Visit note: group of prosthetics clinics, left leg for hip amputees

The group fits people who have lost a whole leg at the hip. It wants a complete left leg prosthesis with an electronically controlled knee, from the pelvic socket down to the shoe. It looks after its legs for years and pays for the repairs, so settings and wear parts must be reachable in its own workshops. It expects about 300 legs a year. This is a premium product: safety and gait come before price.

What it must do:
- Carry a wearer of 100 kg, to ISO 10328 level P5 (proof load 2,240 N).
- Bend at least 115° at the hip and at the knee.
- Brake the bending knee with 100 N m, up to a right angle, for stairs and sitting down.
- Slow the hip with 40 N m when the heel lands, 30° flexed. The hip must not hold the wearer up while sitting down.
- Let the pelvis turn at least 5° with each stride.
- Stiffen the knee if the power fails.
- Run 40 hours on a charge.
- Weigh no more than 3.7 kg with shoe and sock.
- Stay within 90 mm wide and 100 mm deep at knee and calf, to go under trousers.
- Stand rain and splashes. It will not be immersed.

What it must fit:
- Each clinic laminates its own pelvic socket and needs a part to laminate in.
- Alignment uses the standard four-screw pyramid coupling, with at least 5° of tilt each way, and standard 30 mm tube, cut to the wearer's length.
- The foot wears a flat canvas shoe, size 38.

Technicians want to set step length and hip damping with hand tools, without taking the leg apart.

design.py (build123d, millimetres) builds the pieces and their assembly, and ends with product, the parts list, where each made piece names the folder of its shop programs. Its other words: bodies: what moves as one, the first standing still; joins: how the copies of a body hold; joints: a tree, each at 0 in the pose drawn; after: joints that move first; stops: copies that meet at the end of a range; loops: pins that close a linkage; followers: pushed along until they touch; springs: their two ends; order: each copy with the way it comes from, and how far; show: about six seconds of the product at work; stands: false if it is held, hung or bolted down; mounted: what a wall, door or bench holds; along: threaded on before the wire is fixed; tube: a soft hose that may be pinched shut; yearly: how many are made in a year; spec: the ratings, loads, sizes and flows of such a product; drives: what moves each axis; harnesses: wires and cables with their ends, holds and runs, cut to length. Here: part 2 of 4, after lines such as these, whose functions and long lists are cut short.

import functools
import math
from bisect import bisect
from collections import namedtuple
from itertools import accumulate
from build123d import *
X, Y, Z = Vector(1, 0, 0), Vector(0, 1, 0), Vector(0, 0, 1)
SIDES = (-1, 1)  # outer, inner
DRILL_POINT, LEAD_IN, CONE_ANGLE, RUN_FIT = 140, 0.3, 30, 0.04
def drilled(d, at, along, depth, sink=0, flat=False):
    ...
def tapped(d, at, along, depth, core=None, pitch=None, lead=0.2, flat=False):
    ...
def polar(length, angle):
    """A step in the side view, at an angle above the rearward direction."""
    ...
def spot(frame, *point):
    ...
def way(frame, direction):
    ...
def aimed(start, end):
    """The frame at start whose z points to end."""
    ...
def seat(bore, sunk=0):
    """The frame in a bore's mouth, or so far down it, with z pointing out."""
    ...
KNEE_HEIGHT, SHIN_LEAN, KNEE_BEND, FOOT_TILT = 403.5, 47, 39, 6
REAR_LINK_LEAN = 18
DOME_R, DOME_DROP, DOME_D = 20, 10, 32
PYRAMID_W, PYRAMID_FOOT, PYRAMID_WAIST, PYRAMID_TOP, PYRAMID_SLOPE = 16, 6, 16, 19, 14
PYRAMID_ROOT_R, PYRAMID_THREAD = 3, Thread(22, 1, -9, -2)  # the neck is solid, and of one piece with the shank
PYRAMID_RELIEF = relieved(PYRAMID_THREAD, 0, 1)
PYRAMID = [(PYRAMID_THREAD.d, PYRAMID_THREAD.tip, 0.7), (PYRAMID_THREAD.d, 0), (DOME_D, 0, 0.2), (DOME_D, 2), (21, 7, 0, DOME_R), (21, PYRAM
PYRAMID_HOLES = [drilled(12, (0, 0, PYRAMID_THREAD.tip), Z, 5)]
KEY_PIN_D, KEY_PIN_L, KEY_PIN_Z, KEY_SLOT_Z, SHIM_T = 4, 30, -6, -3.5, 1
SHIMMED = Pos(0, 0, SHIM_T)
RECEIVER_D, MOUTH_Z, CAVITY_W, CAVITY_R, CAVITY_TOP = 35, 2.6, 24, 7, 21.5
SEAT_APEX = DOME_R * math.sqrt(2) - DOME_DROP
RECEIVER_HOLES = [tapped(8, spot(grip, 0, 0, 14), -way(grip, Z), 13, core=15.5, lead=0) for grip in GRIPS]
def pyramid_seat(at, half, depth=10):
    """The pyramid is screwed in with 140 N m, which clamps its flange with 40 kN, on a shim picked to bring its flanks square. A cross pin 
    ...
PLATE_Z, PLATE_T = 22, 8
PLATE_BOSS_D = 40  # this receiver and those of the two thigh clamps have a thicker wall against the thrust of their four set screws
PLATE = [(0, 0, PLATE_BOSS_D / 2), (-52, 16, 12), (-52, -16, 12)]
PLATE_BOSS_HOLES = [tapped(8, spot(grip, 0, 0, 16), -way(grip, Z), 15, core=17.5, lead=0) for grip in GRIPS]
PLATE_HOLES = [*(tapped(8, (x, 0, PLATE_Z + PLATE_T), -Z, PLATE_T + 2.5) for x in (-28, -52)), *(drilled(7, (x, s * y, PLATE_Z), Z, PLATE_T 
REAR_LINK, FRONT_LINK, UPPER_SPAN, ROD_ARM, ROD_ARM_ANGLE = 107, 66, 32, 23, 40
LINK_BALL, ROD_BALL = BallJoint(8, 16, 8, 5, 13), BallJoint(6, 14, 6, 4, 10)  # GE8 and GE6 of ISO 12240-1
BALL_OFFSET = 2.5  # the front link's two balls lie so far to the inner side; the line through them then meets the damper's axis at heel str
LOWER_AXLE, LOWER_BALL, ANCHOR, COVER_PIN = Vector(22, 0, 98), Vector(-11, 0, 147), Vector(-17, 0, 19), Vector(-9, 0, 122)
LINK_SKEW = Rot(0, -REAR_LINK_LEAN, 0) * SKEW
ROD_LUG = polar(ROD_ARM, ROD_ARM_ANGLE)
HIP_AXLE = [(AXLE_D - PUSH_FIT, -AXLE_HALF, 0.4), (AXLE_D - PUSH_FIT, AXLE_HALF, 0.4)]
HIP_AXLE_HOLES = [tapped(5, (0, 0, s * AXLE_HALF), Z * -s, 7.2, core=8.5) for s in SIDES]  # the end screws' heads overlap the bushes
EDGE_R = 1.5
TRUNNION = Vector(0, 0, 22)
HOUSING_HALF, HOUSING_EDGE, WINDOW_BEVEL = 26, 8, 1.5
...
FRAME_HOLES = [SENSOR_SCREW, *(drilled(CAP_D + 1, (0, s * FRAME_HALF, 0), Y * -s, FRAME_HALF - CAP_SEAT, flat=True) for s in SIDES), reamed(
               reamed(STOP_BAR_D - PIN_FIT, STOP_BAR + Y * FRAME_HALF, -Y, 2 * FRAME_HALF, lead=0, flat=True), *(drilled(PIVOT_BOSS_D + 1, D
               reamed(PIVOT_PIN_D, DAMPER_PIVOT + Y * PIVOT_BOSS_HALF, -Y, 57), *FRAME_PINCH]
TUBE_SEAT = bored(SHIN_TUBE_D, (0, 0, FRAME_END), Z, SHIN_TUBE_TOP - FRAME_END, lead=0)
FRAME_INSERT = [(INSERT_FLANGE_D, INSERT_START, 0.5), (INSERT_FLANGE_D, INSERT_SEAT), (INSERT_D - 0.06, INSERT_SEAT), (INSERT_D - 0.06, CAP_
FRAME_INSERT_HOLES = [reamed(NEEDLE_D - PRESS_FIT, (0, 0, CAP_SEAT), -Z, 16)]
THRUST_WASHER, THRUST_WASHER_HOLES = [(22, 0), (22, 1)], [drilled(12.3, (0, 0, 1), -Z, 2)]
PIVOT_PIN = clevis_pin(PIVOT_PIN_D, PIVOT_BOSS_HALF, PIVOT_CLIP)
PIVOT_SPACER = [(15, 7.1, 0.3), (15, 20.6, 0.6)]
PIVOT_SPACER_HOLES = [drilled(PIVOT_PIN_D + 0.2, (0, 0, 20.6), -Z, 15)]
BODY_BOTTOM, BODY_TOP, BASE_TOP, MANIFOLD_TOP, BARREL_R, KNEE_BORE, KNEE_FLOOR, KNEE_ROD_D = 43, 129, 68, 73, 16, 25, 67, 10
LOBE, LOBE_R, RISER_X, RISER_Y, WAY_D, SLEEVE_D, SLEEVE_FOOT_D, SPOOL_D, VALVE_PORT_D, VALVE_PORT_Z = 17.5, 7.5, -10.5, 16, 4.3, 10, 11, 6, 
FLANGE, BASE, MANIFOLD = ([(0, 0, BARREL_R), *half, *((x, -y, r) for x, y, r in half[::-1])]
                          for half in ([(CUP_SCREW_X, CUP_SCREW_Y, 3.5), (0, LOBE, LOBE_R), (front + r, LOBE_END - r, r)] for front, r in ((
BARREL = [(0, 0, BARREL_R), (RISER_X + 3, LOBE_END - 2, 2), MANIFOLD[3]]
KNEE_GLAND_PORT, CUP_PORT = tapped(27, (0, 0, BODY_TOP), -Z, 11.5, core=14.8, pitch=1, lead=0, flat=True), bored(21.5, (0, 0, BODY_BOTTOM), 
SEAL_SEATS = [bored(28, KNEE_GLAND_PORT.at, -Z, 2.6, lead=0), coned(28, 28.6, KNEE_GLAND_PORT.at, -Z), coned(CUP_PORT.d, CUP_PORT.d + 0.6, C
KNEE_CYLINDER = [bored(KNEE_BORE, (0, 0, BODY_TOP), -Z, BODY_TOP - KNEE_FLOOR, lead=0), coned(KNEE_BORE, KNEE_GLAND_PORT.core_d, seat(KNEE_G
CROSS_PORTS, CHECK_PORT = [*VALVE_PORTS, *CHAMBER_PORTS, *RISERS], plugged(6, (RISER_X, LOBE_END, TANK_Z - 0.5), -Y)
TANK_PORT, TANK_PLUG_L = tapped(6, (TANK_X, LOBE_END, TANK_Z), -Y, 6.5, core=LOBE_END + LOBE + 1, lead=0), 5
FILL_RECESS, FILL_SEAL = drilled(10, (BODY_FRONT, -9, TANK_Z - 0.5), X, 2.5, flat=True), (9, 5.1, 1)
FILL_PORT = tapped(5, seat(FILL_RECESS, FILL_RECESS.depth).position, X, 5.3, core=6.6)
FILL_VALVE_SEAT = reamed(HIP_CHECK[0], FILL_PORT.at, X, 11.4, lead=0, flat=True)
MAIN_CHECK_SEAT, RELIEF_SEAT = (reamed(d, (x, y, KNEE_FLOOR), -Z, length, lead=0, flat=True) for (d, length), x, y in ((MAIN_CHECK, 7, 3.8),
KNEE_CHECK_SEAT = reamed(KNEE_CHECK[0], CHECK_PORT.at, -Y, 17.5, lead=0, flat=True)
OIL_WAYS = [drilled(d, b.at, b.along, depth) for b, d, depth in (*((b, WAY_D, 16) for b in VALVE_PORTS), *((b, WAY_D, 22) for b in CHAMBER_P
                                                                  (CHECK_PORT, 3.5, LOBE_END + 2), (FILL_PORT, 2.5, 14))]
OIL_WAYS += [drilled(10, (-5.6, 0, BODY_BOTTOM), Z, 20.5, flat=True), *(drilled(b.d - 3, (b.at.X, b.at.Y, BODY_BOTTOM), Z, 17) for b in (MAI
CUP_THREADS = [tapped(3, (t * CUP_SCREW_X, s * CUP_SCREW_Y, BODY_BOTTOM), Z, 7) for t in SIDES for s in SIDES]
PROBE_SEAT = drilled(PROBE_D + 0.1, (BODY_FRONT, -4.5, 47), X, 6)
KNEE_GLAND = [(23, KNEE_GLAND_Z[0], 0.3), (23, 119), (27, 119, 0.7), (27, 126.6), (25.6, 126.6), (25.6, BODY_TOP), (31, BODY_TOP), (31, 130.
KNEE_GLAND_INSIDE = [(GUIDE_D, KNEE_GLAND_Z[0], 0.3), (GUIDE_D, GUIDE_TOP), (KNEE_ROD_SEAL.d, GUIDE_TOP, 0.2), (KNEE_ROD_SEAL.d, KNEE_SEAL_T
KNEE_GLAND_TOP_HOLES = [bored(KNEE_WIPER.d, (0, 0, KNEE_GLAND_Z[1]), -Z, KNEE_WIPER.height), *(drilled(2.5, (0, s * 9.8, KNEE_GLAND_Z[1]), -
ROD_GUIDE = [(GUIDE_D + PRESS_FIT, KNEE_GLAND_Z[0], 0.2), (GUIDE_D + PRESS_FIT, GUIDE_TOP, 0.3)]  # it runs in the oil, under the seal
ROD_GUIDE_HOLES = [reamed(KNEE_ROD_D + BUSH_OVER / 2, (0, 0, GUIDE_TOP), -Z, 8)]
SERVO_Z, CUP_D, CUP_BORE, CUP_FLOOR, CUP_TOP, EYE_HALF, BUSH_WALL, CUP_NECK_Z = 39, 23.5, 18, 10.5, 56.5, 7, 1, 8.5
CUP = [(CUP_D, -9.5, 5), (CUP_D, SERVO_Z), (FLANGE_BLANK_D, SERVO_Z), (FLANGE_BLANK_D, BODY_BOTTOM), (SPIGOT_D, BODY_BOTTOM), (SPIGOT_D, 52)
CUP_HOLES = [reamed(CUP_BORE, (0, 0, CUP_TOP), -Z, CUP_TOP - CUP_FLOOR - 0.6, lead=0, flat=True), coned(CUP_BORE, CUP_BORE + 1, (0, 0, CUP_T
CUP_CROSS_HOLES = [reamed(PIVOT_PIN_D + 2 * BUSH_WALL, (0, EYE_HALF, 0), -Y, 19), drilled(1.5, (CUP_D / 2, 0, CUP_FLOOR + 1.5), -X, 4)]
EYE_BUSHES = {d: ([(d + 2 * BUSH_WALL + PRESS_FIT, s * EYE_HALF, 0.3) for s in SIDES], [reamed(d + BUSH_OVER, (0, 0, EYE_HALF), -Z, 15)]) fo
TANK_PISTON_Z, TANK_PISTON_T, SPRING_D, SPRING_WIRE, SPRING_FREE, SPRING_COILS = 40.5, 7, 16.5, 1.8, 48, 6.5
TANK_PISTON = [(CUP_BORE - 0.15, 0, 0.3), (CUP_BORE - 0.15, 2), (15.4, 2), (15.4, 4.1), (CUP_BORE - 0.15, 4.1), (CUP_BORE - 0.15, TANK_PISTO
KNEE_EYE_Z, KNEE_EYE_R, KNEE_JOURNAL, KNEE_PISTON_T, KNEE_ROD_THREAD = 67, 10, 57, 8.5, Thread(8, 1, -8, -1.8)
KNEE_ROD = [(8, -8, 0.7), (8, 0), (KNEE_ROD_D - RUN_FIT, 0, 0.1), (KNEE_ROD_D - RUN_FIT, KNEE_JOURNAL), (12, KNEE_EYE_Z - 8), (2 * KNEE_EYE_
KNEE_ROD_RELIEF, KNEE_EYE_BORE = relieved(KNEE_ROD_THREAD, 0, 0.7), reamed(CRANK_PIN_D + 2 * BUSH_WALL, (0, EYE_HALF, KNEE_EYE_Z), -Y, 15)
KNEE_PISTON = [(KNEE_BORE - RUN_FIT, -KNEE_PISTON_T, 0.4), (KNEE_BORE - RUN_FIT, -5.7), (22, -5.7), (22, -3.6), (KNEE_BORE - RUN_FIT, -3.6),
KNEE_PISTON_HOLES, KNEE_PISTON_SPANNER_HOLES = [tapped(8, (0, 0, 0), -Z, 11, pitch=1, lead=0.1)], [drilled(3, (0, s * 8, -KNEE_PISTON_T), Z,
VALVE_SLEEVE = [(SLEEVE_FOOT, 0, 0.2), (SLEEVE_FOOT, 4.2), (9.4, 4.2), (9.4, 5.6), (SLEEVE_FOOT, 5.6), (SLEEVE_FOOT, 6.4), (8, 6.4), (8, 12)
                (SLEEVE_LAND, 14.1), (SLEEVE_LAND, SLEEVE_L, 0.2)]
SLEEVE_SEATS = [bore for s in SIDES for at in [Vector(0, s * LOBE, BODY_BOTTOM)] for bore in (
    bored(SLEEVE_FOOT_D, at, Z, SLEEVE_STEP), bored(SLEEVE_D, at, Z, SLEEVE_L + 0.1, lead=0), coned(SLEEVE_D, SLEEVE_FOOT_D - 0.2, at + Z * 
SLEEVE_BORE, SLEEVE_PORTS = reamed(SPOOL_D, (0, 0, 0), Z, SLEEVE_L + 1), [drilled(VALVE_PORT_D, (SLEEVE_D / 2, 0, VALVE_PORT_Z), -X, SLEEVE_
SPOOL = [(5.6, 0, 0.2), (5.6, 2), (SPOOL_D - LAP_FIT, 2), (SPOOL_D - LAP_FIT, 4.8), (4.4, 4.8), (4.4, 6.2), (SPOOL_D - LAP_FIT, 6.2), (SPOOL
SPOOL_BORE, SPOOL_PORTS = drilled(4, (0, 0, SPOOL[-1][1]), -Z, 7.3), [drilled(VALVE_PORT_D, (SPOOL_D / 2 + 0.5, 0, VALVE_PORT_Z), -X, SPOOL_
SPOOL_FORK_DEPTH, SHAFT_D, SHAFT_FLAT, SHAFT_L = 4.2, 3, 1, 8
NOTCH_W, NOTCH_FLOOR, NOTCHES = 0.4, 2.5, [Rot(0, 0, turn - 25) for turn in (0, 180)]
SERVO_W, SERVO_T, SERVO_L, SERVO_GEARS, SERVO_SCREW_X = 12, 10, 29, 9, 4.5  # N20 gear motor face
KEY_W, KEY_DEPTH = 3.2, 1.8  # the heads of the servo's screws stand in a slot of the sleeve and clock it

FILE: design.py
SERVO_SCREW_SEATS = [drilled(KEY_W, (t * SERVO_SCREW_X, s * LOBE, BODY_BOTTOM), Z, KEY_DEPTH, flat=True) for s in SIDES for t in SIDES]
FLANGE_HOLES = [*(drilled(4.1, (0, s * LOBE, BODY_BOTTOM), -Z, 5) for s in SIDES), *(drilled(1.7, b.at, -Z, 5) for b in SERVO_SCREW_SEATS), *(drilled(3.2, b.at, -Z, 5) for b in CUP_THREADS)]
BODY_HOLES = [KNEE_GLAND_PORT, CUP_PORT, *SEAL_SEATS, *KNEE_CYLINDER, *SLEEVE_SEATS, CHECK_PORT, TANK_PORT, FILL_RECESS, FILL_PORT, FILL_VALVE_SEAT, *CROSS_PORTS, MAIN_CHECK_SEAT, KNEE_CHECK_SEAT, RELIEF_SEAT,
              *OIL_WAYS, *CUP_THREADS, *SERVO_SCREW_SEATS, PROBE_SEAT]

# ---- Knee electronics and covers
BOARD = Pos(-33.3, 0, -50) * Rot(0, 83, 0)  # x runs down the shin
BOARD_L, BOARD_W, BOARD_T, BOARD_R, BOARD_HOLE_D, PILOT_D, PILOT_DEPTH, BOARD_SCREW_L = 76, 32, 1.2, 2, 2.4, 1.7, 5.1, 12
BOARD_HOLES, SERVO_SOCKET_Y, SIDE_SOCKET_X = [(x, s * 12.5) for x in (-20, 22) for s in SIDES], 10.4, -8
BOX_ENDS, BOX_HALF, BOX_WALL, BOX_FLOOR, BOX_LID_T, BOX_SCREW_SUNK = (-38.5, 46.5), 16.5, 3, 2, 2.5, 0.8
LEAD_Z, GASKET_T, GASKET_SQUEEZED = 3, 3.9, 2.8  # the leads lie between two foam gaskets
LEAD_WAYS = [*(drilled(2.9, (SIDE_SOCKET_X, 0, 0), Y * s, 25) for s in SIDES), *(drilled(d, (40, k * SERVO_SOCKET_Y, 0), X, 15) for k, d in ((-1, 2.6), (0, 2.2), (1, 2.2)))]
BOX_RIM, BOX_LID_Z = LEAD_Z - GASKET_SQUEEZED, LEAD_Z + GASKET_SQUEEZED
TIE_X, TIE_BAR_HALF, TIE_BAR_TOP = 56, 2, 1.7  # the flexion servo's lead is tied to a bar, where the thermistor's branches off
BOX_SCREW_Z, SEALING_WASHER, WASHER_SQUEEZED = BOX_LID_Z + BOX_LID_T - BOX_SCREW_SUNK, (4.2, 2.2, 0.5), 0.4
SENSOR = Pos(-19, 23.5, -16) * Rot(90, 0, 0)
SENSOR_L, SENSOR_W, SENSOR_T, SENSOR_HOLES = 18, 14, 1, [(-5.8, 3.8), (5.8, -3.8)]
HOLDER = [(-28.5, -23.5, 2), (-4, -23.5, 4), (-4, -5, 0), (-28.5, -5, 2)]
STANDOFF, STANDOFF_D, NOSE_CLEAR_R, NOSE_PLUG_Z = 1.5, 5, 35, -7
RESERVE_BAY, RESERVE_BAY_DEPTH = (-16, 16, -8.5, 8.5, 2), 4  # for the supercapacitor under the board
CELL_T, CELL_W, CELL_L, TRAY_WALL, SHIELD_T, CELL_SWELL = 8, 32, 50, 1.4, 1, 0.5
CELL_BAY_HALF, CELL_BAY_END, TRAY_RIM, CELL_PLUG, CELL_PLUG_ROOM = CELL_W / 2 + PRINT_GAP, CELL_L / 2 + PRINT_GAP, -CELL_T / 2 - CELL_SWELL, Pos(-2, -8, CELL_L / 2), (2.4, 2.8)
LID_TOP, LID_PROUD, LID_LAND, LID_SUNK, DAMPER_CLEAR, DAMPER_ROCK = -62, 5, 1, 4, 1.5, 8.5
CELL = Pos(32.5, 0, -121) * Rot(0, DAMPER_ROCK, 0)
PORT_D, PORT_L, PORT_Y, PORT_ALONG = 8, 6, -16, 51

# ---- Shin adapter: 34 mm modular tube with load collar and receiver
ANKLE_Z = -288
SHIN_TOP = SHIN_TUBE_TOP - ANKLE_Z
SHIN_ADAPTER = [(RECEIVER_D, MOUTH_Z, 1), (RECEIVER_D, 22), (41, 25), (41, 32), (39, 32), (39, 34), (41, 34), (41, 42), (SHIN_TUBE_D - 0.05, 46), (SHIN_TUBE_D - 0.05, SHIN_TOP, 0.5)]
SHIN_BORE = 31
SHIN_CORE = drilled(22, (0, 0, SHIN_TOP), -Z, SHIN_TOP - 27)  # it stops short of the receiver, so the tube is shut below
SHIN_INSIDE = [(SHIN_CORE.d, SHIN_TOP - SHIN_CORE.depth), (SHIN_CORE.d, 27.5), (SHIN_BORE, 27.5), (SHIN_BORE, SHIN_TOP, 0.3)]
GAUGE_Z, GAUGE_L, GAUGE_T, POTTING_T, POTTING_LAP = 50, 14, 1, 2, 4
BUNG_T, BUNG_HOLE = 6, drilled(1.8, (-12.5, 0, SHIN_TOP), -Z, 7)
BUNG = [(SHIN_BORE + 0.4, SHIN_TOP - BUNG_T, 0.8), (SHIN_BORE + 0.4, SHIN_TOP, 0.3)]

# ---- Foot, from the base of its pyramid. At the proof load the carbon leaves bear 450 and 600 MPa, of 1,200; the heel gives 6 mm at 1,000 N
LEAF_X, LEAF_TOP, LEAF_W, TOE_R, TOE_SLIT, TOE_HOLE_D, TOE_HOLE_ALONG = 18, -2, 56, 18, 4, 8, 54
LEAF = [33.5, (70, -80), 61.5, (78, -30), 40]  # along the underside: straights, and bends of (radius, angle)
LEAF_T = [9, 9, 7, 7, 5, 4]  # at each end of these
LEAF_BOLT_Z, LEAF_BOLT_Y, HEEL_BOLT_ALONG, HEEL_BOLT_Y = -12, 15, 29, 12
HEEL_W, HEEL_R, HEEL_LAP = 52, 20, 11
HEEL_LEAF, HEEL_T = [39, (60, -24), 58.5], [5.5, 5.5, 5.5, 3]  # along the upper side
# The lap runs on 28 behind the heel bolts, which pull 2.8 kN each at the proof load; flanged heads and wide washers spread their 7 kN of preload to 63 and 32 MPa.
HEEL_BOLT_HEAD, HEEL_BOLT_L, HEEL_WASHER = [(6, 0), (13.6, 0), (13.6, 1.2, 0.3), (10, 1.2), (5.2, 3.3, 0, 5.6)], 25, (18, 6.4, 1.6)
ADAPTER_HALF, ADAPTER_SEAT = 22, SHIMMED.inverse()
ADAPTER = [(-18, -SHIM_T, 2), (-18, -15, 4), (6, -36, 6), (LEAF_X, -36, 3), (LEAF_X, -SHIM_T, 1)]
ADAPTER_MOUNT = pyramid_seat(ADAPTER_SEAT, ADAPTER_HALF)
LEAF_THREADS = [tapped(8, (LEAF_X, s * LEAF_BOLT_Y, LEAF_BOLT_Z), -X, 14, core=16) for s in SIDES]
CLAMP_PLATE_T, CLAMP_PLATE_H, CLAMP_PLATE_W, CLAMP_PLATE_R = 4, 20, 50, 6
PAD_W, PAD_SPAN, PAD_TOP = 36, (3, 22), 40
LIP_REACH, TOE_POCKET, TOE_RIB_Y, LEAF_ROOM = 10, 20, 7, 1  # the shell's lip over the heel, and its ribs round the toe, leave room for the sock
# Rows of x, half width, bottom, top, fullness (above, below), widest line
LAST = [(-193, 33, -105, -77, (2.4, 4), -94), (-150, 38, -112, -72, (2.4, 5), -98), (-125, 42, -120, -67, (2.4, 6), -103), (-100, 44, -124, -60, (2.3, 6), -106), (-70, 41, -125, -48, (2.3, 6), -106),
        (-45, 38, -126, -36, (2.6, 6), -106), (-10, 36, -128, -28, (3.6, 6), -106), (60, 35, -129, -28, (4, 6), -106)]
LAST_ENDS, CANVAS, SHELL_WALL = dict(start=(24, "dome", 6), end=(32, "z", 0)), 2, 2.8
SOLE = [(-195, 36, -114, -93, 6, -103), (-150, 41, -122, -99, 6, -110), (-125, 45, -130, -105, 6, -117), (-100, 47, -134, -108, 6, -121), (-45, 41, -137, -110, 6, -123), (0, 39, -142, -113, 6, -127), (63, 38, -144, -114, 6, -128)]
SOLE_ENDS = dict(start=(26, "z", 6), end=(34, "z", 0))
SHELL_MOUTH = [(-52, -20, 0), (-44, -52, 20), (-18, -67, 30), (75, -64, 0), (75, -20, 0)]
SHOE_MOUTH = [(-56, -20, 0), (-44, -56, 20), (0, -86, 50), (75, -66, 0), (75, -20, 0)]
LACE_X, LACE_HALF, LACE_D = (-112, -100, -88, -76, -64), 15, 4
SOCK = [(0, 28, -28, 32, 3, 1), (3, 31, -33, 41, 3, 3), (9, 34, -37, 48, 3, 5), (21, 36, -39, 53, 2.6, 8), (36, 36, -37, 55, 2.5, 10), (51, 34, -31, 51, 2.5, 10), (64, 29.5, -24, 43, 2.6, 10), (78, 29, -22, 40, 2.6, 10)]
SOCK_T, SOCK_INSTEP = 0.8, -74

# ---- Frames of the links
ALONG_Y, DOWNWARD = Rot(-90, 0, 0), Plane((0, 0, 0), (0, 0, -1), (1, 0, 0))
OUTWARD = [Rot(90, 0, 0), ALONG_Y]
SHIN = Pos(0, 0, KNEE_HEIGHT) * Rot(0, -SHIN_LEAN, 0)
KNEE = SHIN * Rot(0, KNEE_BEND, 0)
LOWER_CLAMP_AT = KNEE * HEAD_SEAT * SHIMMED * CLAMP_RECEIVER.inverse()
UPPER_CLAMP_AT = LOWER_CLAMP_AT * Pos(0, 0, TUBE_L + 2 * TUBE_STOP) * Rot(0, 180, 0)
RING_AT = UPPER_CLAMP_AT * Rot(0, 0, 180)
HIP = UPPER_CLAMP_AT * CLAMP_RECEIVER * (HOUSING_SEAT * SHIMMED).inverse()
REAR_AT = HIP * Pos(LOWER_AXLE) * Rot(0, REAR_LINK_LEAN, 0)
HIP_AXIS = spot(REAR_AT, 0, 0, REAR_LINK)
DIAGONAL = (HIP_AXIS - spot(HIP, LOWER_BALL)).length
FRONT_AT = aimed(spot(HIP, LOWER_BALL), HIP_AXIS) * Rot(0, -math.degrees(math.acos((DIAGONAL**2 + FRONT_LINK**2 - UPPER_SPAN**2) / (2 * DIAGONAL * FRONT_LINK))), 0)
UPPER_AT = aimed(spot(FRONT_AT, 0, 0, FRONT_LINK), HIP_AXIS) * Pos(0, 0, UPPER_SPAN) * Rot(0, -90, 0)
SOCKET_AT = UPPER_AT * UPPER_SEAT * SHIMMED
BALLS = [FRONT_AT * Pos(0, 0, FRONT_LINK), FRONT_AT, FRONT_AT * Pos(ROD_LUG)]
LINK_BALLS = [at * Pos(0, BALL_OFFSET, 0) for at in BALLS[:2]]
BLOCK_AT = aimed(spot(HIP, TRUNNION), BALLS[2].position)
HIP_EYE_AT = BLOCK_AT * Pos(0, 0, (BALLS[2].position - BLOCK_AT.position).length)
HIP_ROD_AT = HIP_EYE_AT * Pos(0, 0, -HIP_EYE_Z)
STRAP_AT = aimed(spot(HIP, ANCHOR), BALLS[2].position)
STRAP_L = (BALLS[2].position - STRAP_AT.position).length
DAMPER_AT = aimed(spot(SHIN, DAMPER_PIVOT), spot(KNEE, CRANK))
KNEE_EYE_AT = DAMPER_AT * Pos(0, 0, (spot(KNEE, CRANK) - DAMPER_AT.position).length)
KNEE_ROD_AT = KNEE_EYE_AT * Pos(0, 0, -KNEE_EYE_Z)
SERVOS = [DAMPER_AT * Pos(0, s * LOBE, SERVO_Z) for s in SIDES]
RIM = aimed(Vector(RIM_HIGH[0], 0, RIM_HIGH[1]), Vector(RIM_LOW[0], 0, RIM_LOW[1])) * Rot(0, -90, 0)  # x down the frame's rim, z out of it
PORT = RIM * Pos(PORT_ALONG, PORT_Y, LID_PROUD)
ANKLE = SHIN * Pos(0, 0, ANKLE_Z)
ANKLE_TILT = Pos(0, 0, -DOME_DROP) * Rot(0, FOOT_TILT, 0) * Pos(0, 0, DOME_DROP)
FOOT = ANKLE * ANKLE_TILT


# ---- Sketches and features
def belt(wheels, grow=0):
    """The face inside a belt that runs anticlockwise round the wheels."""
    wheels, spans = [(Vector(x, y), r + grow) for x, y, r in wheels], []
    for (a, ra), (b, rb) in zip(wheels, wheels[1:] + wheels[:1]):
        heading = (b - a).normalized().rotate(Axis.Z, math.degrees(math.asin((ra - rb) / (b - a).length)))
        spans.append((a + heading.cross(Z) * ra, b + heading.cross(Z) * rb, heading))
    return Face(Wire([edge for (a, b, heading), after in zip(spans, spans[1:] + spans[:1]) for edge in (Edge.make_line(a, b), Edge.make_tangent_arc(b, heading, after[0]))]))


def outline(corners):
    """The face inside a polygon with a radius at each corner."""
    with BuildSketch(mode=Mode.PRIVATE) as sketch:
        Polygon(*[c[:2] for c in corners], align=None)
        for x, y, r in corners:
            if r:
                fillet(sketch.vertices().sort_by_distance((x, y, 0))[0], r)
    return sketch.face()


def slab(face, y0, y1=None, mode=Mode.ADD):
    """Extrudes a side view from y0 to y1, or to y0 on both sides."""
    y0, y1 = sorted((y0, -y0 if y1 is None else y1))
    extrude(Plane.XZ.offset(-y0) * face, y1 - y0, dir=Y, mode=mode)


def column(face, z0, z1, mode=Mode.ADD, at=Pos()):
    """Extrudes a plan view from z0 to z1."""
    extrude(at * Pos(0, 0, z0) * face, z1 - z0, dir=way(at, Z), mode=mode)


def oblong(x0, x1, y0, y1, r=0):
    return outline([(x0, y0, r), (x1, y0, r), (x1, y1, r), (x0, y1, r)])


def pocket(x0, x1, half, z0, z1, r=0, mode=Mode.SUBTRACT, at=Pos()):
    """A pocket or slot along x, with the cutter's radius in its corners."""
    extrude(at * (Plane.YZ.offset(x0) * oblong(-half, half, z0, z1, r)), x1 - x0, dir=way(at, X), mode=mode)


def peg(d, at, along, length, mode=Mode.ADD):
    with Locations(Plane(at, z_dir=along)):
        Cylinder(d / 2, length, align=(Align.CENTER, Align.CENTER, Align.MIN), mode=mode)


def spin(points, at=Pos(), mode=Mode.ADD):
    """Revolves a closed run of (radius, z, radius of the arc that leads there)."""
    edges = []
    for a, b in zip(points[-1:] + points, points):
        start, end = Vector(a[0], 0, a[1]), Vector(b[0], 0, b[1])
        if len(b) > 2 and b[2]:
            bulge = b[2] - math.sqrt(b[2] ** 2 - (end - start).length ** 2 / 4)
            edges.append(Edge.make_three_point_arc(start, (start + end) / 2 + Y.cross(end - start).normalized() * bulge, end))
        elif (end - start).length > 1e-6:
            edges.append(Edge.make_line(start, end))
    revolve(at * Face(Wire(edges)), Axis(at.position, way(at, Z)), mode=mode)


def chamfered(steps, inside=False):
    """A turned outline as (radius, z, arc), with its chamfers drawn out."""
    beyond = 1000 if inside else 0
    corners, points = [Vector(beyond, steps[0][1]), *(Vector(s[0] / 2, s[1]) for s in steps), Vector(beyond, steps[-1][1])], []
    for before, corner, after, step in zip(corners, corners[1:], corners[2:], steps):
        size, arc = (*step[2:], 0, 0)[:2]
        points += [(p.X, p.Y, arc) for p in ([corner + (other - corner).normalized() * size for other in (before, after)] if size else [corner])]
    return points


def turn(steps, mode=Mode.ADD):
    spin([(0, steps[0][1]), *chamfered(steps, mode == Mode.SUBTRACT), (0, steps[-1][1])], mode=mode)


def drill(bores):
    """Cuts each bore with its lead-in, its core hole and the drill's point."""
    for b in bores:
        point = 0 if b.flat else b.core_d / 2 / math.tan(math.radians(DRILL_POINT / 2))
        above = max(0.5, (b.sink - b.d) / 3)
        mouth = [(0, above), (b.sink / 2 + above, above), (b.d / 2, (b.d - b.sink) / 2)] if b.sink and b.kind != "cone" else [(0, 0), (max(b.d, b.sink) / 2, 0)]
        spin([*mouth, (b.d / 2, -b.depth), (b.core_d / 2, -b.depth), (b.core_d / 2, -b.core_depth), (0, -b.core_depth - point)], seat(b), Mode.SUBTRACT)


def grooves(d, width, levels):
    for z in levels:
        peg(d, (0, 0, z - width / 2), Z, width, Mode.SUBTRACT)


def side_edges(part, sides=SIDES):
    return [edge for s in sides for edge in part.faces().sort_by(Axis.Y)[-(s > 0)].outer_wire().edges()]


def slit(centre):
    peg(SLIT_SAW_D, (centre[0], -SLIT_W / 2, centre[1]), Y, SLIT_W, Mode.SUBTRACT)


def receiver(at=Pos()):
    """The mouth, the cone that sits on the dome, and the room for the pyramid."""
    spin([(0, -20), (40, -20), (40, MOUTH_Z), (SEAT_APEX - MOUTH_Z, MOUTH_Z), (0, SEAT_APEX)], at, Mode.SUBTRACT)
    column(oblong(-CAVITY_W / 2, CAVITY_W / 2, -CAVITY_W / 2, CAVITY_W / 2, CAVITY_R), 0, CAVITY_TOP, Mode.SUBTRACT, at)


def undercut(reliefs):
    for d, low, high, r in reliefs:
        spin([(d / 2 + r, low, r), (d, low), (d, high), (d / 2 + r, high), (d / 2, high - r, r), (d / 2, low + r)], mode=Mode.SUBTRACT)


def flutes(flute, half):
    r, length = flute.d / 2, (flute.ends[1] - flute.ends[0]).length
    for s in SIDES:
        spin([(0, -r), (r, 0, r), (r, length), (0, length + r, r)], aimed(*flute.ends) * Pos(0, s * (half + r - flute.depth), 0), Mode.SUBTRACT)


def flats(across, z0, z1):
    for s in SIDES:
        slab(oblong(-across, across, z0, z1), s * across / 2, s * across, Mode.SUBTRACT)


def bent(at, radius, angle):
    centre = math.copysign(radius, angle)
    return at * Pos(0, 0, centre) * Rot(0, -angle, 0) * Pos(0, 0, -centre)


def leaf_frames(start, run):
    """A frame at each end of a leaf's straights and bends: x along its face, z out of it."""
    return list(accumulate(run, lambda at, move: bent(at, *move) if isinstance(move, tuple) else at * Pos(move, 0, 0), initial=start))


def leaf_face(frames, run, depths):
    """The line along a leaf that lies so deep under each frame."""
    for at, end, move, a, b in zip(frames, frames[1:], run, depths, depths[1:]):
        middle = [spot(bent(at, move[0], move[1] / 2), 0, 0, -(a + b) / 2)] if isinstance(move, tuple) else []
        yield (Edge.make_three_point_arc if middle else Edge.make_line)(spot(at, 0, 0, -a), *middle, spot(end, 0, 0, -b))


def leaf(frames, run, thicknesses, width, tip_r):
    ends = [Edge.make_line(frames[k].position, spot(frames[k], 0, 0, -thicknesses[k])) for k in (0, -1)]
    side = Face(Wire([*leaf_face(frames, run, [0] * len(frames)), *leaf_face(frames, run, thicknesses), *ends]))
    with BuildPart() as spring:
        extrude(side, width / 2, both=True)
        fillet(spring.faces().sort_by_distance(ends[1] @ 0.5)[0].edges().sort_by(SortBy.LENGTH)[:2], tip_r)
    return spring.part


LEAF_FRAMES = leaf_frames(Pos(LEAF_X + LEAF_T[0], 0, LEAF_TOP) * Rot(0, 90, 0), LEAF)
HEEL_FRAMES = leaf_frames(LEAF_FRAMES[2] * Pos(HEEL_BOLT_ALONG + HEEL_LAP, 0, 0) * Rot(0, 180, 0), HEEL_LEAF)
HEEL_HOLES = [drilled(6.6, spot(HEEL_FRAMES[0], HEEL_LAP, s * HEEL_BOLT_Y, -HEEL_T[0]), way(HEEL_FRAMES[0], Z), HEEL_T[0] + 1) for s in SIDES]
LEAF_HOLES = [*(drilled(8.5, b.at + X * LEAF_T[0], -X, LEAF_T[0] + 1) for b in LEAF_THREADS), *(drilled(6.6, seat(b, HEEL_T[0]).position, b.along, LEAF_T[2] + 1) for b in HEEL_HOLES)]


# ---- Lofted bodies
def section(x, half, z0, z1, above, below, mid):
    """The outline across x: half wide at height mid, z0 to z1 high. Fullness 2 is an ellipse, 6 nearly square."""
    edges = []
    for high, power in ((z1 - mid, above), (z0 - mid, below)):
        turns = [k * math.pi / 200 for k in range(201)]
        fine = [(half * math.copysign(abs(math.cos(t)) ** (2 / power), math.cos(t)), mid + high * round(math.sin(t), 12) ** (2 / power)) for t in turns]
        run = [0, *accumulate(math.dist(a, b) for a, b in zip(fine, fine[1:]))]
        stations = [(bisect(run, s := run[-1] * k / 12) - 1, s) for k in range(1, 12)]
        points = [fine[0], *([u + (v - u) * (s - run[i]) / (run[i + 1] - run[i]) for u, v in zip(fine[i], fine[i + 1])] for i, s in stations), fine[-1]]
        edges.append(Edge.make_spline([Vector(x, *p) for p in points], [Z * math.copysign(run[-1] / 12, s * high) for s in (1, -1)], parameters=list(range(13)), scale=False))
    return Wire(edges)


def closed(row, depth, how, rise):
    """Rows that close an end over depth, as a "dome" or as a barrel about "z", with its tip raised by rise."""
    x, half, z0, z1, above, below, mid = row
    shares = [(f, f if how == "dome" else 1 - 0.3 * (1 - f) ** 2, math.sqrt(1 - f * f)) for f in (0.12, 0.2, 0.3, 0.4, 0.5, 0.6, 0.7, 0.8, 0.87, 0.93, 1)]
    return [(x + depth * (1 - out), half * f, mid + rise * out + (z0 - mid) * g, mid + rise * out + (z1 - mid) * g, above, below, mid + rise * out) for f, g, out in shares]


def even(rows, count=26):
    """Rows at even steps, on curves through the given ones that never overshoot."""
    steps = [math.hypot(b[0] - a[0], max(abs(v - u) for u, v in zip(a[1:4], b[1:4]))) for a, b in zip(rows, rows[1:])]
    rates = [[(v - u) / h for u, v in zip(a, b)] for a, b, h in zip(rows, rows[1:], steps)]
    slopes = [rates[0], *([2 * p * q / (p + q) if p * q > 0 else 0 for p, q in zip(a, b)] for a, b in zip(rates, rates[1:])), rates[-1]]
    for i in range(count):
        s, k = i * sum(steps) / (count - 1), 0
        while k < len(steps) - 1 and s > steps[k]:
            s, k = s - steps[k], k + 1
        t, h = s / steps[k], steps[k]
        yield [(1 + 2 * t) * (1 - t) ** 2 * a + t * (1 - t) ** 2 * h * p + t * t * (3 - 2 * t) * b + t * t * (t - 1) * h * q for a, b, p, q in zip(rows[k], rows[k + 1], slopes[k], slopes[k + 1])]


def body(rows, wall=0, start=None, end=None, at=Plane.XY):
    """A smooth solid along x through the rows; with wall, the room inside it, which runs past an open end."""
    last = len(rows) - 1
    slope = lambda k, i: (rows[min(k + 1, last)][i] - rows[max(k - 1, 0)][i]) / (rows[min(k + 1, last)][0] - rows[max(k - 1, 0)][0])
    laid = [[r[0], *(r[i] + wall * math.hypot(1, slope(k, i)) * (-1) ** i for i in (1, 2, 3)), *(r[4] if isinstance(r[4], tuple) else (r[4], r[4])), r[5]] for k, r in enumerate(rows)]
    laid[0][0] += wall if start else -0.5 * bool(wall)
    laid[-1][0] -= wall if end else -0.5 * bool(wall)
    first = closed(laid[0], start[0] - wall, *start[1:]) if start else laid[:1]
    final = closed(laid[-1], wall - end[0], *end[1:])[::-1] if end else laid[-1:]
    return Solid.make_loft([at * section(*r) for r in even(first + laid[1:-1] + final)])


@functools.cache
def frame_body(wall=0):
    return body(FRAME, wall, at=DOWNWARD)


@functools.cache
def foot_body(wall=0):
    return body(LAST, wall, **LAST_ENDS)


@functools.cache
def frame_room(gap=0):
    """The inside of the shin frame, flat where the bearing inserts sit."""
    with BuildPart() as room:
        add(frame_body(FRAME_WALL + gap))
        pocket(-70, 70, FRAME_FLAT - gap, FRAME_FLOOR, 29, mode=Mode.INTERSECT)
    return room.part


@functools.cache
def frame_skin():
    """The outside of the shin frame as cast, with its crease, pin bosses and clamp lug."""
    with BuildPart() as skin:
        add(frame_body())
        slab(outline(FRAME_SIDE), 50, mode=Mode.INTERSECT)
        for s in SIDES:
            facet = Plane(CREASE + Y * s * FRAME_HALF, z_dir=Y * s + polar(math.tan(math.radians(FACET_SLOPE)), CREASE_ANGLE))
            split(bisect_by=facet, keep=Keep.BOTTOM)
        for d, at, half in ((PIVOT_BOSS_D, DAMPER_PIVOT, PIVOT_BOSS_HALF + CAST_STOCK), (CAP_D, Vector(), CAP_SEAT + CAST_STOCK)):
            peg(d, at - Y * half, Y, 2 * half)
        slab(outline(FRAME_LUG), FRAME_LUG_HALF)
    return skin.part


# ---- Adapters
def turned_piece(steps, bores=()):
    with BuildPart() as piece:
        turn(steps)
        drill(bores)
    return piece.part

def make_pyramid():
    root = PYRAMID_W / 2 - (PYRAMID_WAIST - PYRAMID_FOOT) * math.tan(math.radians(PYRAMID_SLOPE))
    flank = Plane.XZ * outline([(root, PYRAMID_FOOT, PYRAMID_ROOT_R), (DOME_D, PYRAMID_FOOT, 0), (DOME_D, PYRAMID_TOP, 0), (PYRAMID_W / 2, PYRAMID_TOP, 0), (PYRAMID_W / 2, PYRAMID_WAIST, 0)])
    with BuildPart() as pyramid:
        turn(PYRAMID)
        undercut([PYRAMID_RELIEF])
        for angle in (0, 90, 180, 270):
            extrude(Rot(0, 0, angle) * flank, DOME_D / 2, both=True, mode=Mode.SUBTRACT)
        drill(PYRAMID_HOLES)
        slab(oblong(-KEY_PIN_D / 2, KEY_PIN_D / 2, PYRAMID_THREAD.tip, KEY_SLOT_Z), DOME_D / 2, mode=Mode.SUBTRACT)
    return pyramid.part


def make_socket_plate():
    with BuildPart() as plate:
        column(belt(PLATE), PLATE_Z, PLATE_Z + PLATE_T)
        peg(PLATE_BOSS_D, (0, 0, 0), Z, PLATE_Z)
        receiver()
        drill(PLATE_BOSS_HOLES + PLATE_HOLES)
    return plate.part


def make_upper_clamp():
    with BuildPart() as clamp:
        turn(UPPER_CLAMP)
        add(CLAMP_RECEIVER * turned_piece(CLAMP_COLLAR))
        turn(CLAMP_INSIDE, Mode.SUBTRACT)
        receiver(CLAMP_RECEIVER)
        slit((-SLIT_CENTRE[0], SLIT_CENTRE[1]))
        drill(CLAMP_HOLES)
    return clamp.part


def make_lower_clamp():
    with BuildPart() as clamp:
        peg(RECEIVER_D, (0, 0, CLAMP_START), Z, BAND_Z - CLAMP_START)
        column(belt(CLAMP_BAND), BAND_Z, CLAMP_END)
        add(CLAMP_RECEIVER * turned_piece(CLAMP_COLLAR))
        turn(CLAMP_INSIDE, Mode.SUBTRACT)
        receiver(CLAMP_RECEIVER)
        slit(SLIT_CENTRE)
        drill(CLAMP_HOLES + PINCH_HOLES)
    return clamp.part


def make_clamp_ring():
    with BuildPart() as ring:
        column(belt(CLAMP_RING), BAND_Z, CLAMP_END)
        fillet(ring.edges().filter_by(Plane.XY), EDGE_R)
        turn([(RING_SEAT_D, BAND_Z, LEAD_IN), (RING_SEAT_D, CLAMP_END, LEAD_IN)], Mode.SUBTRACT)
        slit(SLIT_CENTRE)
        drill(PINCH_HOLES)
    return ring.part


def make_thigh_tube():
    return plain_ring(TUBE_D, TUBE_D - 2 * TUBE_WALL, TUBE_L)


def make_shin_adapter():
    with BuildPart() as adapter:
        turn(SHIN_ADAPTER)
        turn(SHIN_INSIDE, Mode.SUBTRACT)
        receiver()
        drill([SHIN_CORE, *RECEIVER_HOLES])
    return adapter.part


def make_tube_bung():
    # A knife cut from the hole to the rim lets the lead in, and silicone seals cut, lead and rim; the cut is left out
    return turned_piece(BUNG, [BUNG_HOLE])


# ---- Hip
def make_hip_housing():
    with BuildPart() as reliefs:
        slab(belt(LUG_RELIEF), LUG_FACE, LUG_FACE + HOUSING_HALF)
        fillet(side_edges(reliefs, [-1]), LUG_ROOT_R)
        mirror(about=Plane.XZ)
    with BuildPart() as housing:
        slab(belt(HOUSING), HOUSING_HALF)
        fillet(side_edges(housing), HOUSING_EDGE)
        slab(outline(WINDOW), HOUSING_HALF, mode=Mode.SUBTRACT)
        for s in SIDES:
            rim = Plane.XZ.offset(-s * (HOUSING_HALF - WINDOW_BEVEL)) * outline(WINDOW)
            extrude(rim if rim.normal_at().Y * s > 0 else -rim, 2 * WINDOW_BEVEL, taper=-45, mode=Mode.SUBTRACT)
        flutes(HOUSING_FLUTE, HOUSING_HALF)
        slab(belt(BUTTRESS), BUTTRESS_HALF)
        slab(belt(LUG), LUG_HALF)
        pocket(-50, POCKET_FLOOR, BLOCK_BAY_HALF, POCKET_BOTTOM, BRIDGE_Z, POCKET_R, at=POCKET)
        pocket(-50, BRIDGE_X, POCKET_HALF, POCKET_BOTTOM, BALL_BOSS_Z, POCKET_R, at=POCKET)
        pocket(-50, 0, FORK_HALF, HORN_Z, 170, at=POCKET)
        pocket(BALL_BOSS_X, 40, POCKET_HALF, HORN_Z, 170, at=POCKET)
        column(belt([(0, s * CAPSTAN_SLOT_HALF, CAPSTAN_SLOT_W / 2) for s in SIDES]), BRIDGE_X, 30, Mode.SUBTRACT, POCKET * Pos(0, 0, CAPSTAN_SLOT_Z) * Rot(0, 90, 0))
        for at in BUFFERS:
            pocket(-BUFFER_L, BUFFER_L, BUFFER_W / 2 + 2, 0, 20, at=at)
        add(LUG_FRAME * reliefs.part, mode=Mode.SUBTRACT)
        drill(HOUSING_HOLES + BUFFER_SEATS)
    return housing.part


def make_housing_cover():
    half = POCKET_HALF - PRINT_GAP
    with BuildPart() as cover:
        slab(belt(HOUSING, COVER_PROUD), half)
        fillet(side_edges(cover), COVER_PROUD)
        pocket(-40, 0, PANEL_HALF, *PANEL_SPAN, PANEL_R)
        slab(belt(HOUSING, COVER_PROUD - PANEL_DEPTH), PANEL_HALF + 1)
        slab(belt(HOUSING, -COVER_SUNK), HOUSING_HALF, mode=Mode.SUBTRACT)
        pocket(-40, LOWER_BALL.X, HOUSING_HALF, *COVER_SPAN, mode=Mode.INTERSECT)
        for pin, reach, rise in ((ANCHOR, 8.6, COVER_EYE_R), (COVER_PIN, 8.4, COVER_EYE_R + COVER_FLOAT)):
            slab(outline([(pin.X - reach, pin.Z - rise, 0), (pin.X + COVER_EYE_R, pin.Z - rise, 3), (pin.X + COVER_EYE_R, pin.Z + rise, 3), (pin.X - reach, pin.Z + rise, 0)]), COVER_EYE_HALF)
        peg(COVER_HOLE_D, ANCHOR - Y * half, Y, 2 * half, Mode.SUBTRACT)
        slot_ends = [spot(aimed(COVER_PIN, ANCHOR), 0, 0, s * COVER_FLOAT) for s in SIDES]
        slab(belt([(end.X, end.Z, COVER_HOLE_D / 2) for end in slot_ends]), half, mode=Mode.SUBTRACT)
        for b in THROTTLE_SEALS:
            at = HIP.inverse() * BLOCK_AT * seat(b)
            peg(DRIVER_HOLE_D, at.position, way(at, Z), 15, Mode.SUBTRACT)
    return cover.part


def make_hip_upper_part():
    with BuildPart() as upper:
        slab(belt(UPPER), UPPER_HALF)
        fillet(side_edges(upper), EDGE_R)
        for s in SIDES:
            slab(belt(UPPER_RECESS), s * UPPER_HALF, s * (UPPER_HALF - UPPER_RECESS_DEPTH), Mode.SUBTRACT)
        pocket(-50, 20, UPPER_HALF + 0.5, -40, UPPER_TOP, UPPER_HALF, Mode.INTERSECT)
        pocket(-50, FORK_FLOOR, FORK_HALF, -30, FORK_STEP, FORK_R)
        pocket(-50, FORK_BACK, FORK_HALF, 0, 60)
        drill(UPPER_HOLES)
    return upper.part


def make_front_link():
    with BuildPart() as link:
        slab(belt(FRONT), FRONT_HALF)
        fillet(side_edges(link), EDGE_R)
        flutes(FRONT_FLUTE, FRONT_HALF)
        pocket(FRONT_EYE_R, 40, ROD_SLOT_HALF, -20, 50)
        pocket(ROD_SLOT_FLOOR, 40, ROD_SLOT_HALF, ROD_SLOT_STEP, 45, FORK_R)
        drill(FRONT_HOLES)
    return link.part


def make_rear_link():
    with BuildPart() as link:
        for s in SIDES:
            slab(belt(REAR_STEPS[s]), 0, s * REAR_STEP_Y)
            slab(belt(REAR_ARMS[s]), s * REAR_STEP_Y, s * REAR_HALF)
        fillet(side_edges(link), EDGE_R)
        flutes(REAR_FLUTE, REAR_HALF)
        pocket(-20, 20, REAR_WINDOW_HALF, REAR_WINDOW_Z, 150, REAR_WINDOW_R)
        pocket(-40, 40, REAR_FORK_HALF, -40, REAR_FORK_TOP, FORK_R, at=LINK_SKEW)
        drill(REAR_HOLES)
    return link.part


def make_link_cover():
    with BuildPart() as cover:
        slab(outline(LINK_COVER), LINK_COVER_HALF)
        fillet([e for e in side_edges(cover) if e.center().X > REAR_BACK + LINK_COVER_SEAT], LINK_COVER_EDGE)
        pocket(0, 30, REAR_WINDOW_HALF, REAR_WINDOW_Z, 150, REAR_WINDOW_R)
        for x, z in LINK_COVER_GROOVES:
            peg(LINK_COVER_GROOVE_D, (x, -REAR_HALF, z), Y, 2 * REAR_HALF, Mode.SUBTRACT)
        for b in LINK_COVER_THREADS:
            peg(3.4, b.at, X, 10, Mode.SUBTRACT)
            peg(6.2, b.at + X * LINK_COVER_SEAT, X, 10, Mode.SUBTRACT)
    return cover.part


def make_hip_axle():
    return turned_piece(HIP_AXLE, HIP_AXLE_HOLES)


def make_ball_spacer():
    return turned_piece(BALL_SPACER, BALL_SPACER_HOLES)


def make_long_ball_spacer():
    return turned_piece(LONG_BALL_SPACER, BALL_SPACER_HOLES)


def make_rod_spacer():
    return turned_piece(ROD_SPACER, ROD_SPACER_HOLES)


def make_spring_pin():
    return turned_piece(SPRING_PIN)


def make_buffer():
    with BuildPart() as buffer:
        with BuildSketch():
            RectangleRounded(BUFFER_L, BUFFER_W, BUFFER_R)
        extrude(amount=BUFFER_T)
        for x in BUFFER_PEGS:
            peg(BUFFER_PEG_D, (x, 0, 0), -Z, BUFFER_PEG_L)
    return buffer.part


def slotted_piece(steps):
    top = steps[-1][1]
    with BuildPart() as piece:
        turn(steps)
        pocket(-10, 10, SLOT_W / 2, top - SLOT_DEPTH, top)
    return piece.part


def make_trunnion_screw():
    return slotted_piece(TRUNNION_SCREW)


def make_hip_damper_block():
    with BuildPart() as block:
        slab(outline(BLOCK), BLOCK_HALF)
        peg(BOSS_D, (0, -BOSS_HALF, 0), Y, 2 * BOSS_HALF)
        column(oblong(-2, 2 * BLOCK_HALF, -CAPSTAN_BAY_HALF, CAPSTAN_BAY_HALF, POCKET_R), BLOCK_BOTTOM, CAPSTAN_BAY_Z, Mode.SUBTRACT)
        drill(BLOCK_HOLES)
    return block.part


def make_liner():
    with BuildPart() as liner:
        turn(LINER)
        drill(LINER_HOLES)
        grooves(STEP_GROOVE_D, STEP_GROOVE_W, STEP_GROOVES)
        drill(LINER_PORTS + CAPSTAN_HOLES)
    return liner.part


def make_hip_gland():
    with BuildPart() as gland:
        turn(HIP_GLAND)
        drill(HIP_GLAND_HOLES + HIP_GLAND_TOP_HOLES)
        grooves(HIP_ROD_SEAL.d, HIP_ROD_SEAL.height + SEAL_END_PLAY, [HIP_ROD_SEAL_Z])
        pocket(-HIP_GLAND_D, HIP_GLAND_D, GLAND_NOTCH_W / 2, LINER_TOP, HIP_GLAND[0][1] + GLAND_NOTCH_DEPTH)
    return gland.part


def make_hip_rod():
    with BuildPart() as rod:
        turn(HIP_ROD)
        undercut(HIP_ROD_RELIEFS)
        flats(ROD_FLATS, *ROD_FLATS_Z)
    return rod.part


def make_hip_piston():
    """The rod side's oil reaches the relief valve down a drilling beside the collar, and through a ring under the stud."""
    with BuildPart() as piston:
        turn(HIP_PISTON)
        drill(HIP_PISTON_HOLES)
        grooves(RELIEF_RING_D, RELIEF_RING_W, [RELIEF_RING_Z])
        drill([RELIEF_FEED, *HIP_PISTON_SPANNER_HOLES])
    return piston.part


def make_hip_rod_eye():
    with BuildPart() as eye:
        slab(belt(HIP_EYE), HIP_SHANK_HALF)
        for s in SIDES:
            slab(oblong(-ROD_BALL.d, ROD_BALL.d, HIP_SHANK_Z, ROD_BALL.d), s * HIP_EYE_HALF, s * HIP_SHANK_HALF, Mode.SUBTRACT)
        drill(HIP_EYE_HOLES)
    return eye.part


def make_throttle():
    return slotted_piece(THROTTLE)


def make_reservoir_plug():
    return slotted_piece(RESERVOIR_PLUG)


# ---- Knee
def make_knee_head():
    with BuildPart() as head:
        slab(belt(HEAD), HEAD_HALF)
        fillet(side_edges(head), EDGE_R)
        peg(HEAD_BOSS_D, (0, -HEAD_BOSS_HALF, 0), Y, 2 * HEAD_BOSS_HALF)
        pocket(HEAD_SLOT_FLOOR, 40, HEAD_SLOT_HALF, -30, 30)
        drill(HEAD_HOLES)
    return head.part


def make_shin_frame():
    with BuildPart() as frame:
        add(frame_skin())
        add(frame_room(), mode=Mode.SUBTRACT)
        peg(CORE_D, (0, 0, FRAME_END), Z, FRAME_FLOOR - FRAME_END + 1, Mode.SUBTRACT)
        drill([TUBE_SEAT, *FRAME_HOLES, *INSERT_FACES, *FRAME_SCREWS, DRAIN])
        slit(FRAME_SLIT_CENTRE)
    return frame.part


def make_frame_insert():
    return turned_piece(FRAME_INSERT, FRAME_INSERT_HOLES)


def make_thrust_washer():
    return turned_piece(THRUST_WASHER, THRUST_WASHER_HOLES)


def make_knee_axle():
    return turned_piece(KNEE_AXLE, KNEE_AXLE_HOLES)


def make_pivot_cap():
    return turned_piece(PIVOT_CAP, CAP_SPANNER_HOLES)


def make_crank_pin():
    return turned_piece(*CRANK_PIN)


def make_knee_bumper():
    return turned_piece(BUMPER, BUMPER_HOLES)


def make_pivot_pin():
    return turned_piece(*PIVOT_PIN)


def make_pivot_spacer():
    return turned_piece(PIVOT_SPACER, PIVOT_SPACER_HOLES)


def make_knee_damper_body():
    with BuildPart() as damper:
        column(belt(BASE), BODY_BOTTOM, BASE_TOP)
        column(belt(MANIFOLD), BASE_TOP, MANIFOLD_TOP)
        column(belt(BARREL), MANIFOLD_TOP, BODY_TOP)
        drill(BODY_HOLES)
    return damper.part

def make_knee_gland():
    with BuildPart() as gland:
        turn(KNEE_GLAND)
        turn(KNEE_GLAND_INSIDE, Mode.SUBTRACT)
        drill(KNEE_GLAND_TOP_HOLES)
    return gland.part


def make_rod_guide():
    return turned_piece(ROD_GUIDE, ROD_GUIDE_HOLES)


def make_knee_rod():
    with BuildPart() as rod:
        turn(KNEE_ROD)
        undercut([KNEE_ROD_RELIEF])
        flats(2 * EYE_HALF, KNEE_EYE_Z - KNEE_EYE_R, KNEE_EYE_Z + KNEE_EYE_R)
        drill([KNEE_EYE_BORE])
    return rod.part


def make_knee_piston():
    return turned_piece(KNEE_PISTON, KNEE_PISTON_HOLES + KNEE_PISTON_SPANNER_HOLES)


def make_eye_bush():
    return turned_piece(*EYE_BUSHES[CRANK_PIN_D])


def make_pivot_bush():
    return turned_piece(*EYE_BUSHES[PIVOT_PIN_D])


def make_accumulator_cup():
    """Four screws through its flange clock the body to the eye. The flange also carries the servos, and holds the valve sleeves in."""
    with BuildPart() as cup:
        turn(CUP)
        column(belt(FLANGE), CUP[0][1], CUP_TOP, Mode.INTERSECT)
        flats(2 * EYE_HALF, CUP[0][1], CUP_NECK_Z)
        drill(CUP_HOLES + CUP_CROSS_HOLES + FLANGE_HOLES)
    return cup.part


def make_accumulator_piston():
    return turned_piece(TANK_PISTON)


def make_accumulator_spring():
    return plain_ring(SPRING_D, SPRING_D - 2 * SPRING_WIRE, TANK_PISTON_Z - CUP_FLOOR)


def make_valve_sleeve():
    with BuildPart() as sleeve:
        turn(VALVE_SLEEVE)
        drill([SLEEVE_BORE, *SLEEVE_PORTS])
        pocket(-SLEEVE_D, SLEEVE_D, KEY_W / 2, 0, KEY_DEPTH)
    return sleeve.part


def make_valve_spool():
    """Its cross hole leaves the sleeve's ports at 60 degrees; then two opposed notches meter the stance flow, and shut at 89. Its fork takes the servo's flatted shaft."""
    with BuildPart() as spool:
        turn(SPOOL)
        drill([SPOOL_BORE, *SPOOL_PORTS])
        for notch in NOTCHES:
            pocket(NOTCH_FLOOR, SPOOL_D, SPOOL_D, VALVE_PORT_Z - NOTCH_W / 2, VALVE_PORT_Z + NOTCH_W / 2, at=notch)
        slab(oblong(-SPOOL_D, SPOOL_D, 0, SPOOL_FORK_DEPTH), -SHAFT_D / 2 - 0.02, SHAFT_FLAT + 0.02, Mode.SUBTRACT)
    return spool.part


def circuit_board(length, width, thickness, holes):
    with BuildPart() as board:
        with BuildSketch():
            RectangleRounded(length, width, BOARD_R)
            with Locations(*holes):
                Circle(BOARD_HOLE_D / 2, mode=Mode.SUBTRACT)
        extrude(amount=thickness)
    return board.part


def make_controller_board():
    return circuit_board(BOARD_L, BOARD_W, BOARD_T, BOARD_HOLES)


def make_sensor_board():
    return circuit_board(SENSOR_L, SENSOR_W, SENSOR_T, SENSOR_HOLES)


def box_plan(grow=0):
    return oblong(BOX_ENDS[0] - grow, BOX_ENDS[1] + grow, -BOX_HALF - grow, BOX_HALF + grow, BOARD_R + grow)


def make_board_carrier():
    """Closes the top of the frame ahead of the knee head; its tongue is the tray of the controller's box."""
    with BuildPart() as carrier:
        slab(outline(FRAME_SIDE), FRAME_FLAT)
        pocket(-60, STOP_BAR.X - STOP_BAR_D / 2 - 1, FRAME_FLAT, NOSE_PLUG_Z, 30, mode=Mode.INTERSECT)
        peg(2 * NOSE_CLEAR_R, (0, -HEAD_BOSS_HALF, 0), Y, 2 * HEAD_BOSS_HALF, Mode.SUBTRACT)
        column(oblong(BOX_ENDS[0] - 8, BOARD_HOLES[-1][0] + 4, -BOARD_W / 2, BOARD_W / 2), -PILOT_DEPTH - 3, -STANDOFF, at=BOARD)
        column(box_plan(BOX_WALL), -STANDOFF - BOX_FLOOR, BOX_RIM, at=BOARD)
        for start, top in ((BOX_ENDS[1], BOX_RIM), (TIE_X - 4, TIE_BAR_TOP)):
            pocket(start, TIE_X + 4, TIE_BAR_HALF, -STANDOFF - 1, top, mode=Mode.ADD, at=BOARD * Pos(0, -SERVO_SOCKET_Y, 0))
        column(box_plan(), -STANDOFF, BOX_RIM, Mode.SUBTRACT, BOARD)
        column(oblong(*RESERVE_BAY), -RESERVE_BAY_DEPTH, 0, Mode.SUBTRACT, BOARD)
        for x, y in BOARD_HOLES:
            peg(STANDOFF_D, spot(BOARD, x, y, 0), -way(BOARD, Z), STANDOFF + 1)
            peg(PILOT_D, spot(BOARD, x, y, 0), -way(BOARD, Z), PILOT_DEPTH, Mode.SUBTRACT)
        add(frame_room(PRINT_GAP), mode=Mode.INTERSECT)
        for b in FRAME_SCREWS[:2]:
            peg(4, b.at, b.along, 10, Mode.SUBTRACT)
    return carrier.part


def make_box_gasket():
    """Drawn unsqueezed, from the face on which the leads lie."""
    with BuildPart() as gasket:
        column(box_plan(BOX_WALL), -GASKET_T, 0)
        column(box_plan(), -GASKET_T, 0, Mode.SUBTRACT)
        drill(LEAD_WAYS)
    return gasket.part


def make_box_lid():
    """Its posts clamp the board and set the gaskets' squeeze."""
    with BuildPart() as lid:
        column(box_plan(BOX_WALL), BOX_LID_Z, BOX_LID_Z + BOX_LID_T)
        fillet(lid.edges().group_by(Axis.Z)[-1], 1)
        for x, y in BOARD_HOLES:
            peg(STANDOFF_D, (x, y, BOARD_T), Z, BOX_LID_Z - BOARD_T)
            drill([drilled(BOARD_HOLE_D, (x, y, 0), Z, 10), drilled(4.8, (x, y, BOX_SCREW_Z - WASHER_SQUEEZED), Z, 2)])
    return lid.part


def make_sensor_holder():
    """One screw holds it on the frame's wall, and the bearing insert keeps it from turning."""
    with BuildPart() as holder:
        slab(outline(HOLDER), SENSOR.position.Y, FRAME_FLAT)
        peg(FRAME_INSERT[0][0] + 2 * PRINT_GAP, (0, 0, 0), Y, FRAME_FLAT, Mode.SUBTRACT)
        peg(4, SENSOR_SCREW.at, -Y, 20, Mode.SUBTRACT)
        for x, y in SENSOR_HOLES:
            peg(BOARD_HOLE_D - PRINT_GAP, spot(SENSOR, x, y, 0), -Y, 2 * SENSOR_T)
    return holder.part


def make_rear_cover():
    """Lies on the frame's rim behind the damper. The cell lies in its tray, whose one window its plug fills."""
    with BuildPart() as lid:
        add(frame_body(PRINT_GAP))
        column(oblong(0, 90, -40, 40), PRINT_GAP + LID_LAND, LID_PROUD, Mode.INTERSECT, RIM)
        extrude(lid.faces().sort_by(Axis(RIM.position, way(RIM, Z)))[0], LID_LAND)  # its edge ends in a square land
    with BuildPart() as cover:
        column(oblong(0, 90, -40, 40), -LID_SUNK, 1, at=RIM)
        pocket(TRAY_RIM, CELL_T / 2 + TRAY_WALL, CELL_BAY_HALF + TRAY_WALL, -CELL_BAY_END - TRAY_WALL, CELL_BAY_END + TRAY_WALL, mode=Mode.ADD, at=CELL)
        column(oblong(0, 20, -CELL_W / 2, CELL_W / 2), 10, CELL_L / 2 + 3, at=CELL)
        add(frame_room(PRINT_GAP), mode=Mode.INTERSECT)
        add(lid.part)
        pocket(0, 60, 40, LID_TOP, 0)
        column(oblong(-CELL_T, CELL_T / 2, -CELL_BAY_HALF, CELL_BAY_HALF, 2), -CELL_BAY_END, CELL_BAY_END, Mode.SUBTRACT, CELL)
        pocket(-CELL_T, CELL_T / 2, CELL_BAY_HALF, CELL_BAY_END + TRAY_WALL, CELL_BAY_END + 9, at=CELL)
        pocket(-CELL_T, *CELL_PLUG_ROOM, 0, 2 * TRAY_WALL, at=CELL * CELL_PLUG)
        column(belt(BARREL, DAMPER_CLEAR), MANIFOLD_TOP, BODY_TOP + 10, Mode.SUBTRACT, Pos(DAMPER_PIVOT) * Rot(0, DAMPER_ROCK, 0))
        peg(PORT_D + 0.1, PORT.position, -way(PORT, Z), LID_PROUD + LID_SUNK + 6, Mode.SUBTRACT)
        for b in FRAME_SCREWS[2:]:
            peg(4, b.at, b.along, 7, Mode.SUBTRACT)
    return cover.part


def make_cell_shield():
    """Shuts the tray: it holds the cell back from the damper, and with an air gap on each side keeps the damper's heat off it."""
    with BuildPart() as shield:
        pocket(TRAY_RIM - SHIELD_T, TRAY_RIM, CELL_BAY_HALF + TRAY_WALL, -CELL_BAY_END - TRAY_WALL, CELL_BAY_END + TRAY_WALL, 1, Mode.ADD)
    return shield.part


# ---- Foot
def make_foot_adapter():
    with BuildPart() as adapter:
        slab(outline(ADAPTER), ADAPTER_HALF)
        fillet(side_edges(adapter), EDGE_R)
        drill(ADAPTER_MOUNT + LEAF_THREADS)
    return adapter.part


def make_forefoot_leaf():
    slit_start = LEAF_FRAMES[2] * Pos(TOE_HOLE_ALONG, 0, 0)
    with BuildPart() as spring:
        add(leaf(LEAF_FRAMES, LEAF, LEAF_T, LEAF_W, TOE_R))
        pocket(0, 100, TOE_SLIT / 2, -50, 1, at=slit_start)
        peg(TOE_HOLE_D, slit_start.position, -way(slit_start, Z), LEAF_T[2], Mode.SUBTRACT)
        drill(LEAF_HOLES)
    return spring.part


def make_heel_leaf():
    with BuildPart() as spring:
        add(leaf(HEEL_FRAMES, HEEL_LEAF, HEEL_T, HEEL_W, HEEL_R))
        drill(HEEL_HOLES)
    return spring.part


def make_heel_pad():
    """The wedge in the crotch of the two leaves."""
    radius = LEAF[1][0]
    with BuildPart() as pad:
        pocket(*PAD_SPAN, PAD_W / 2, 0, PAD_TOP, mode=Mode.ADD, at=HEEL_FRAMES[2])
        peg(2 * radius, spot(LEAF_FRAMES[1], 0, -PAD_W, -radius), Y, 2 * PAD_W, Mode.SUBTRACT)
    return pad.part


def make_clamp_plate():
    with BuildPart() as plate:
        with BuildSketch():
            RectangleRounded(CLAMP_PLATE_H, CLAMP_PLATE_W, CLAMP_PLATE_R)
            with Locations(*[(0, s * LEAF_BOLT_Y) for s in SIDES]):
                Circle(LEAF_HOLES[0].d / 2, mode=Mode.SUBTRACT)
        extrude(amount=CLAMP_PLATE_T)
    return plate.part
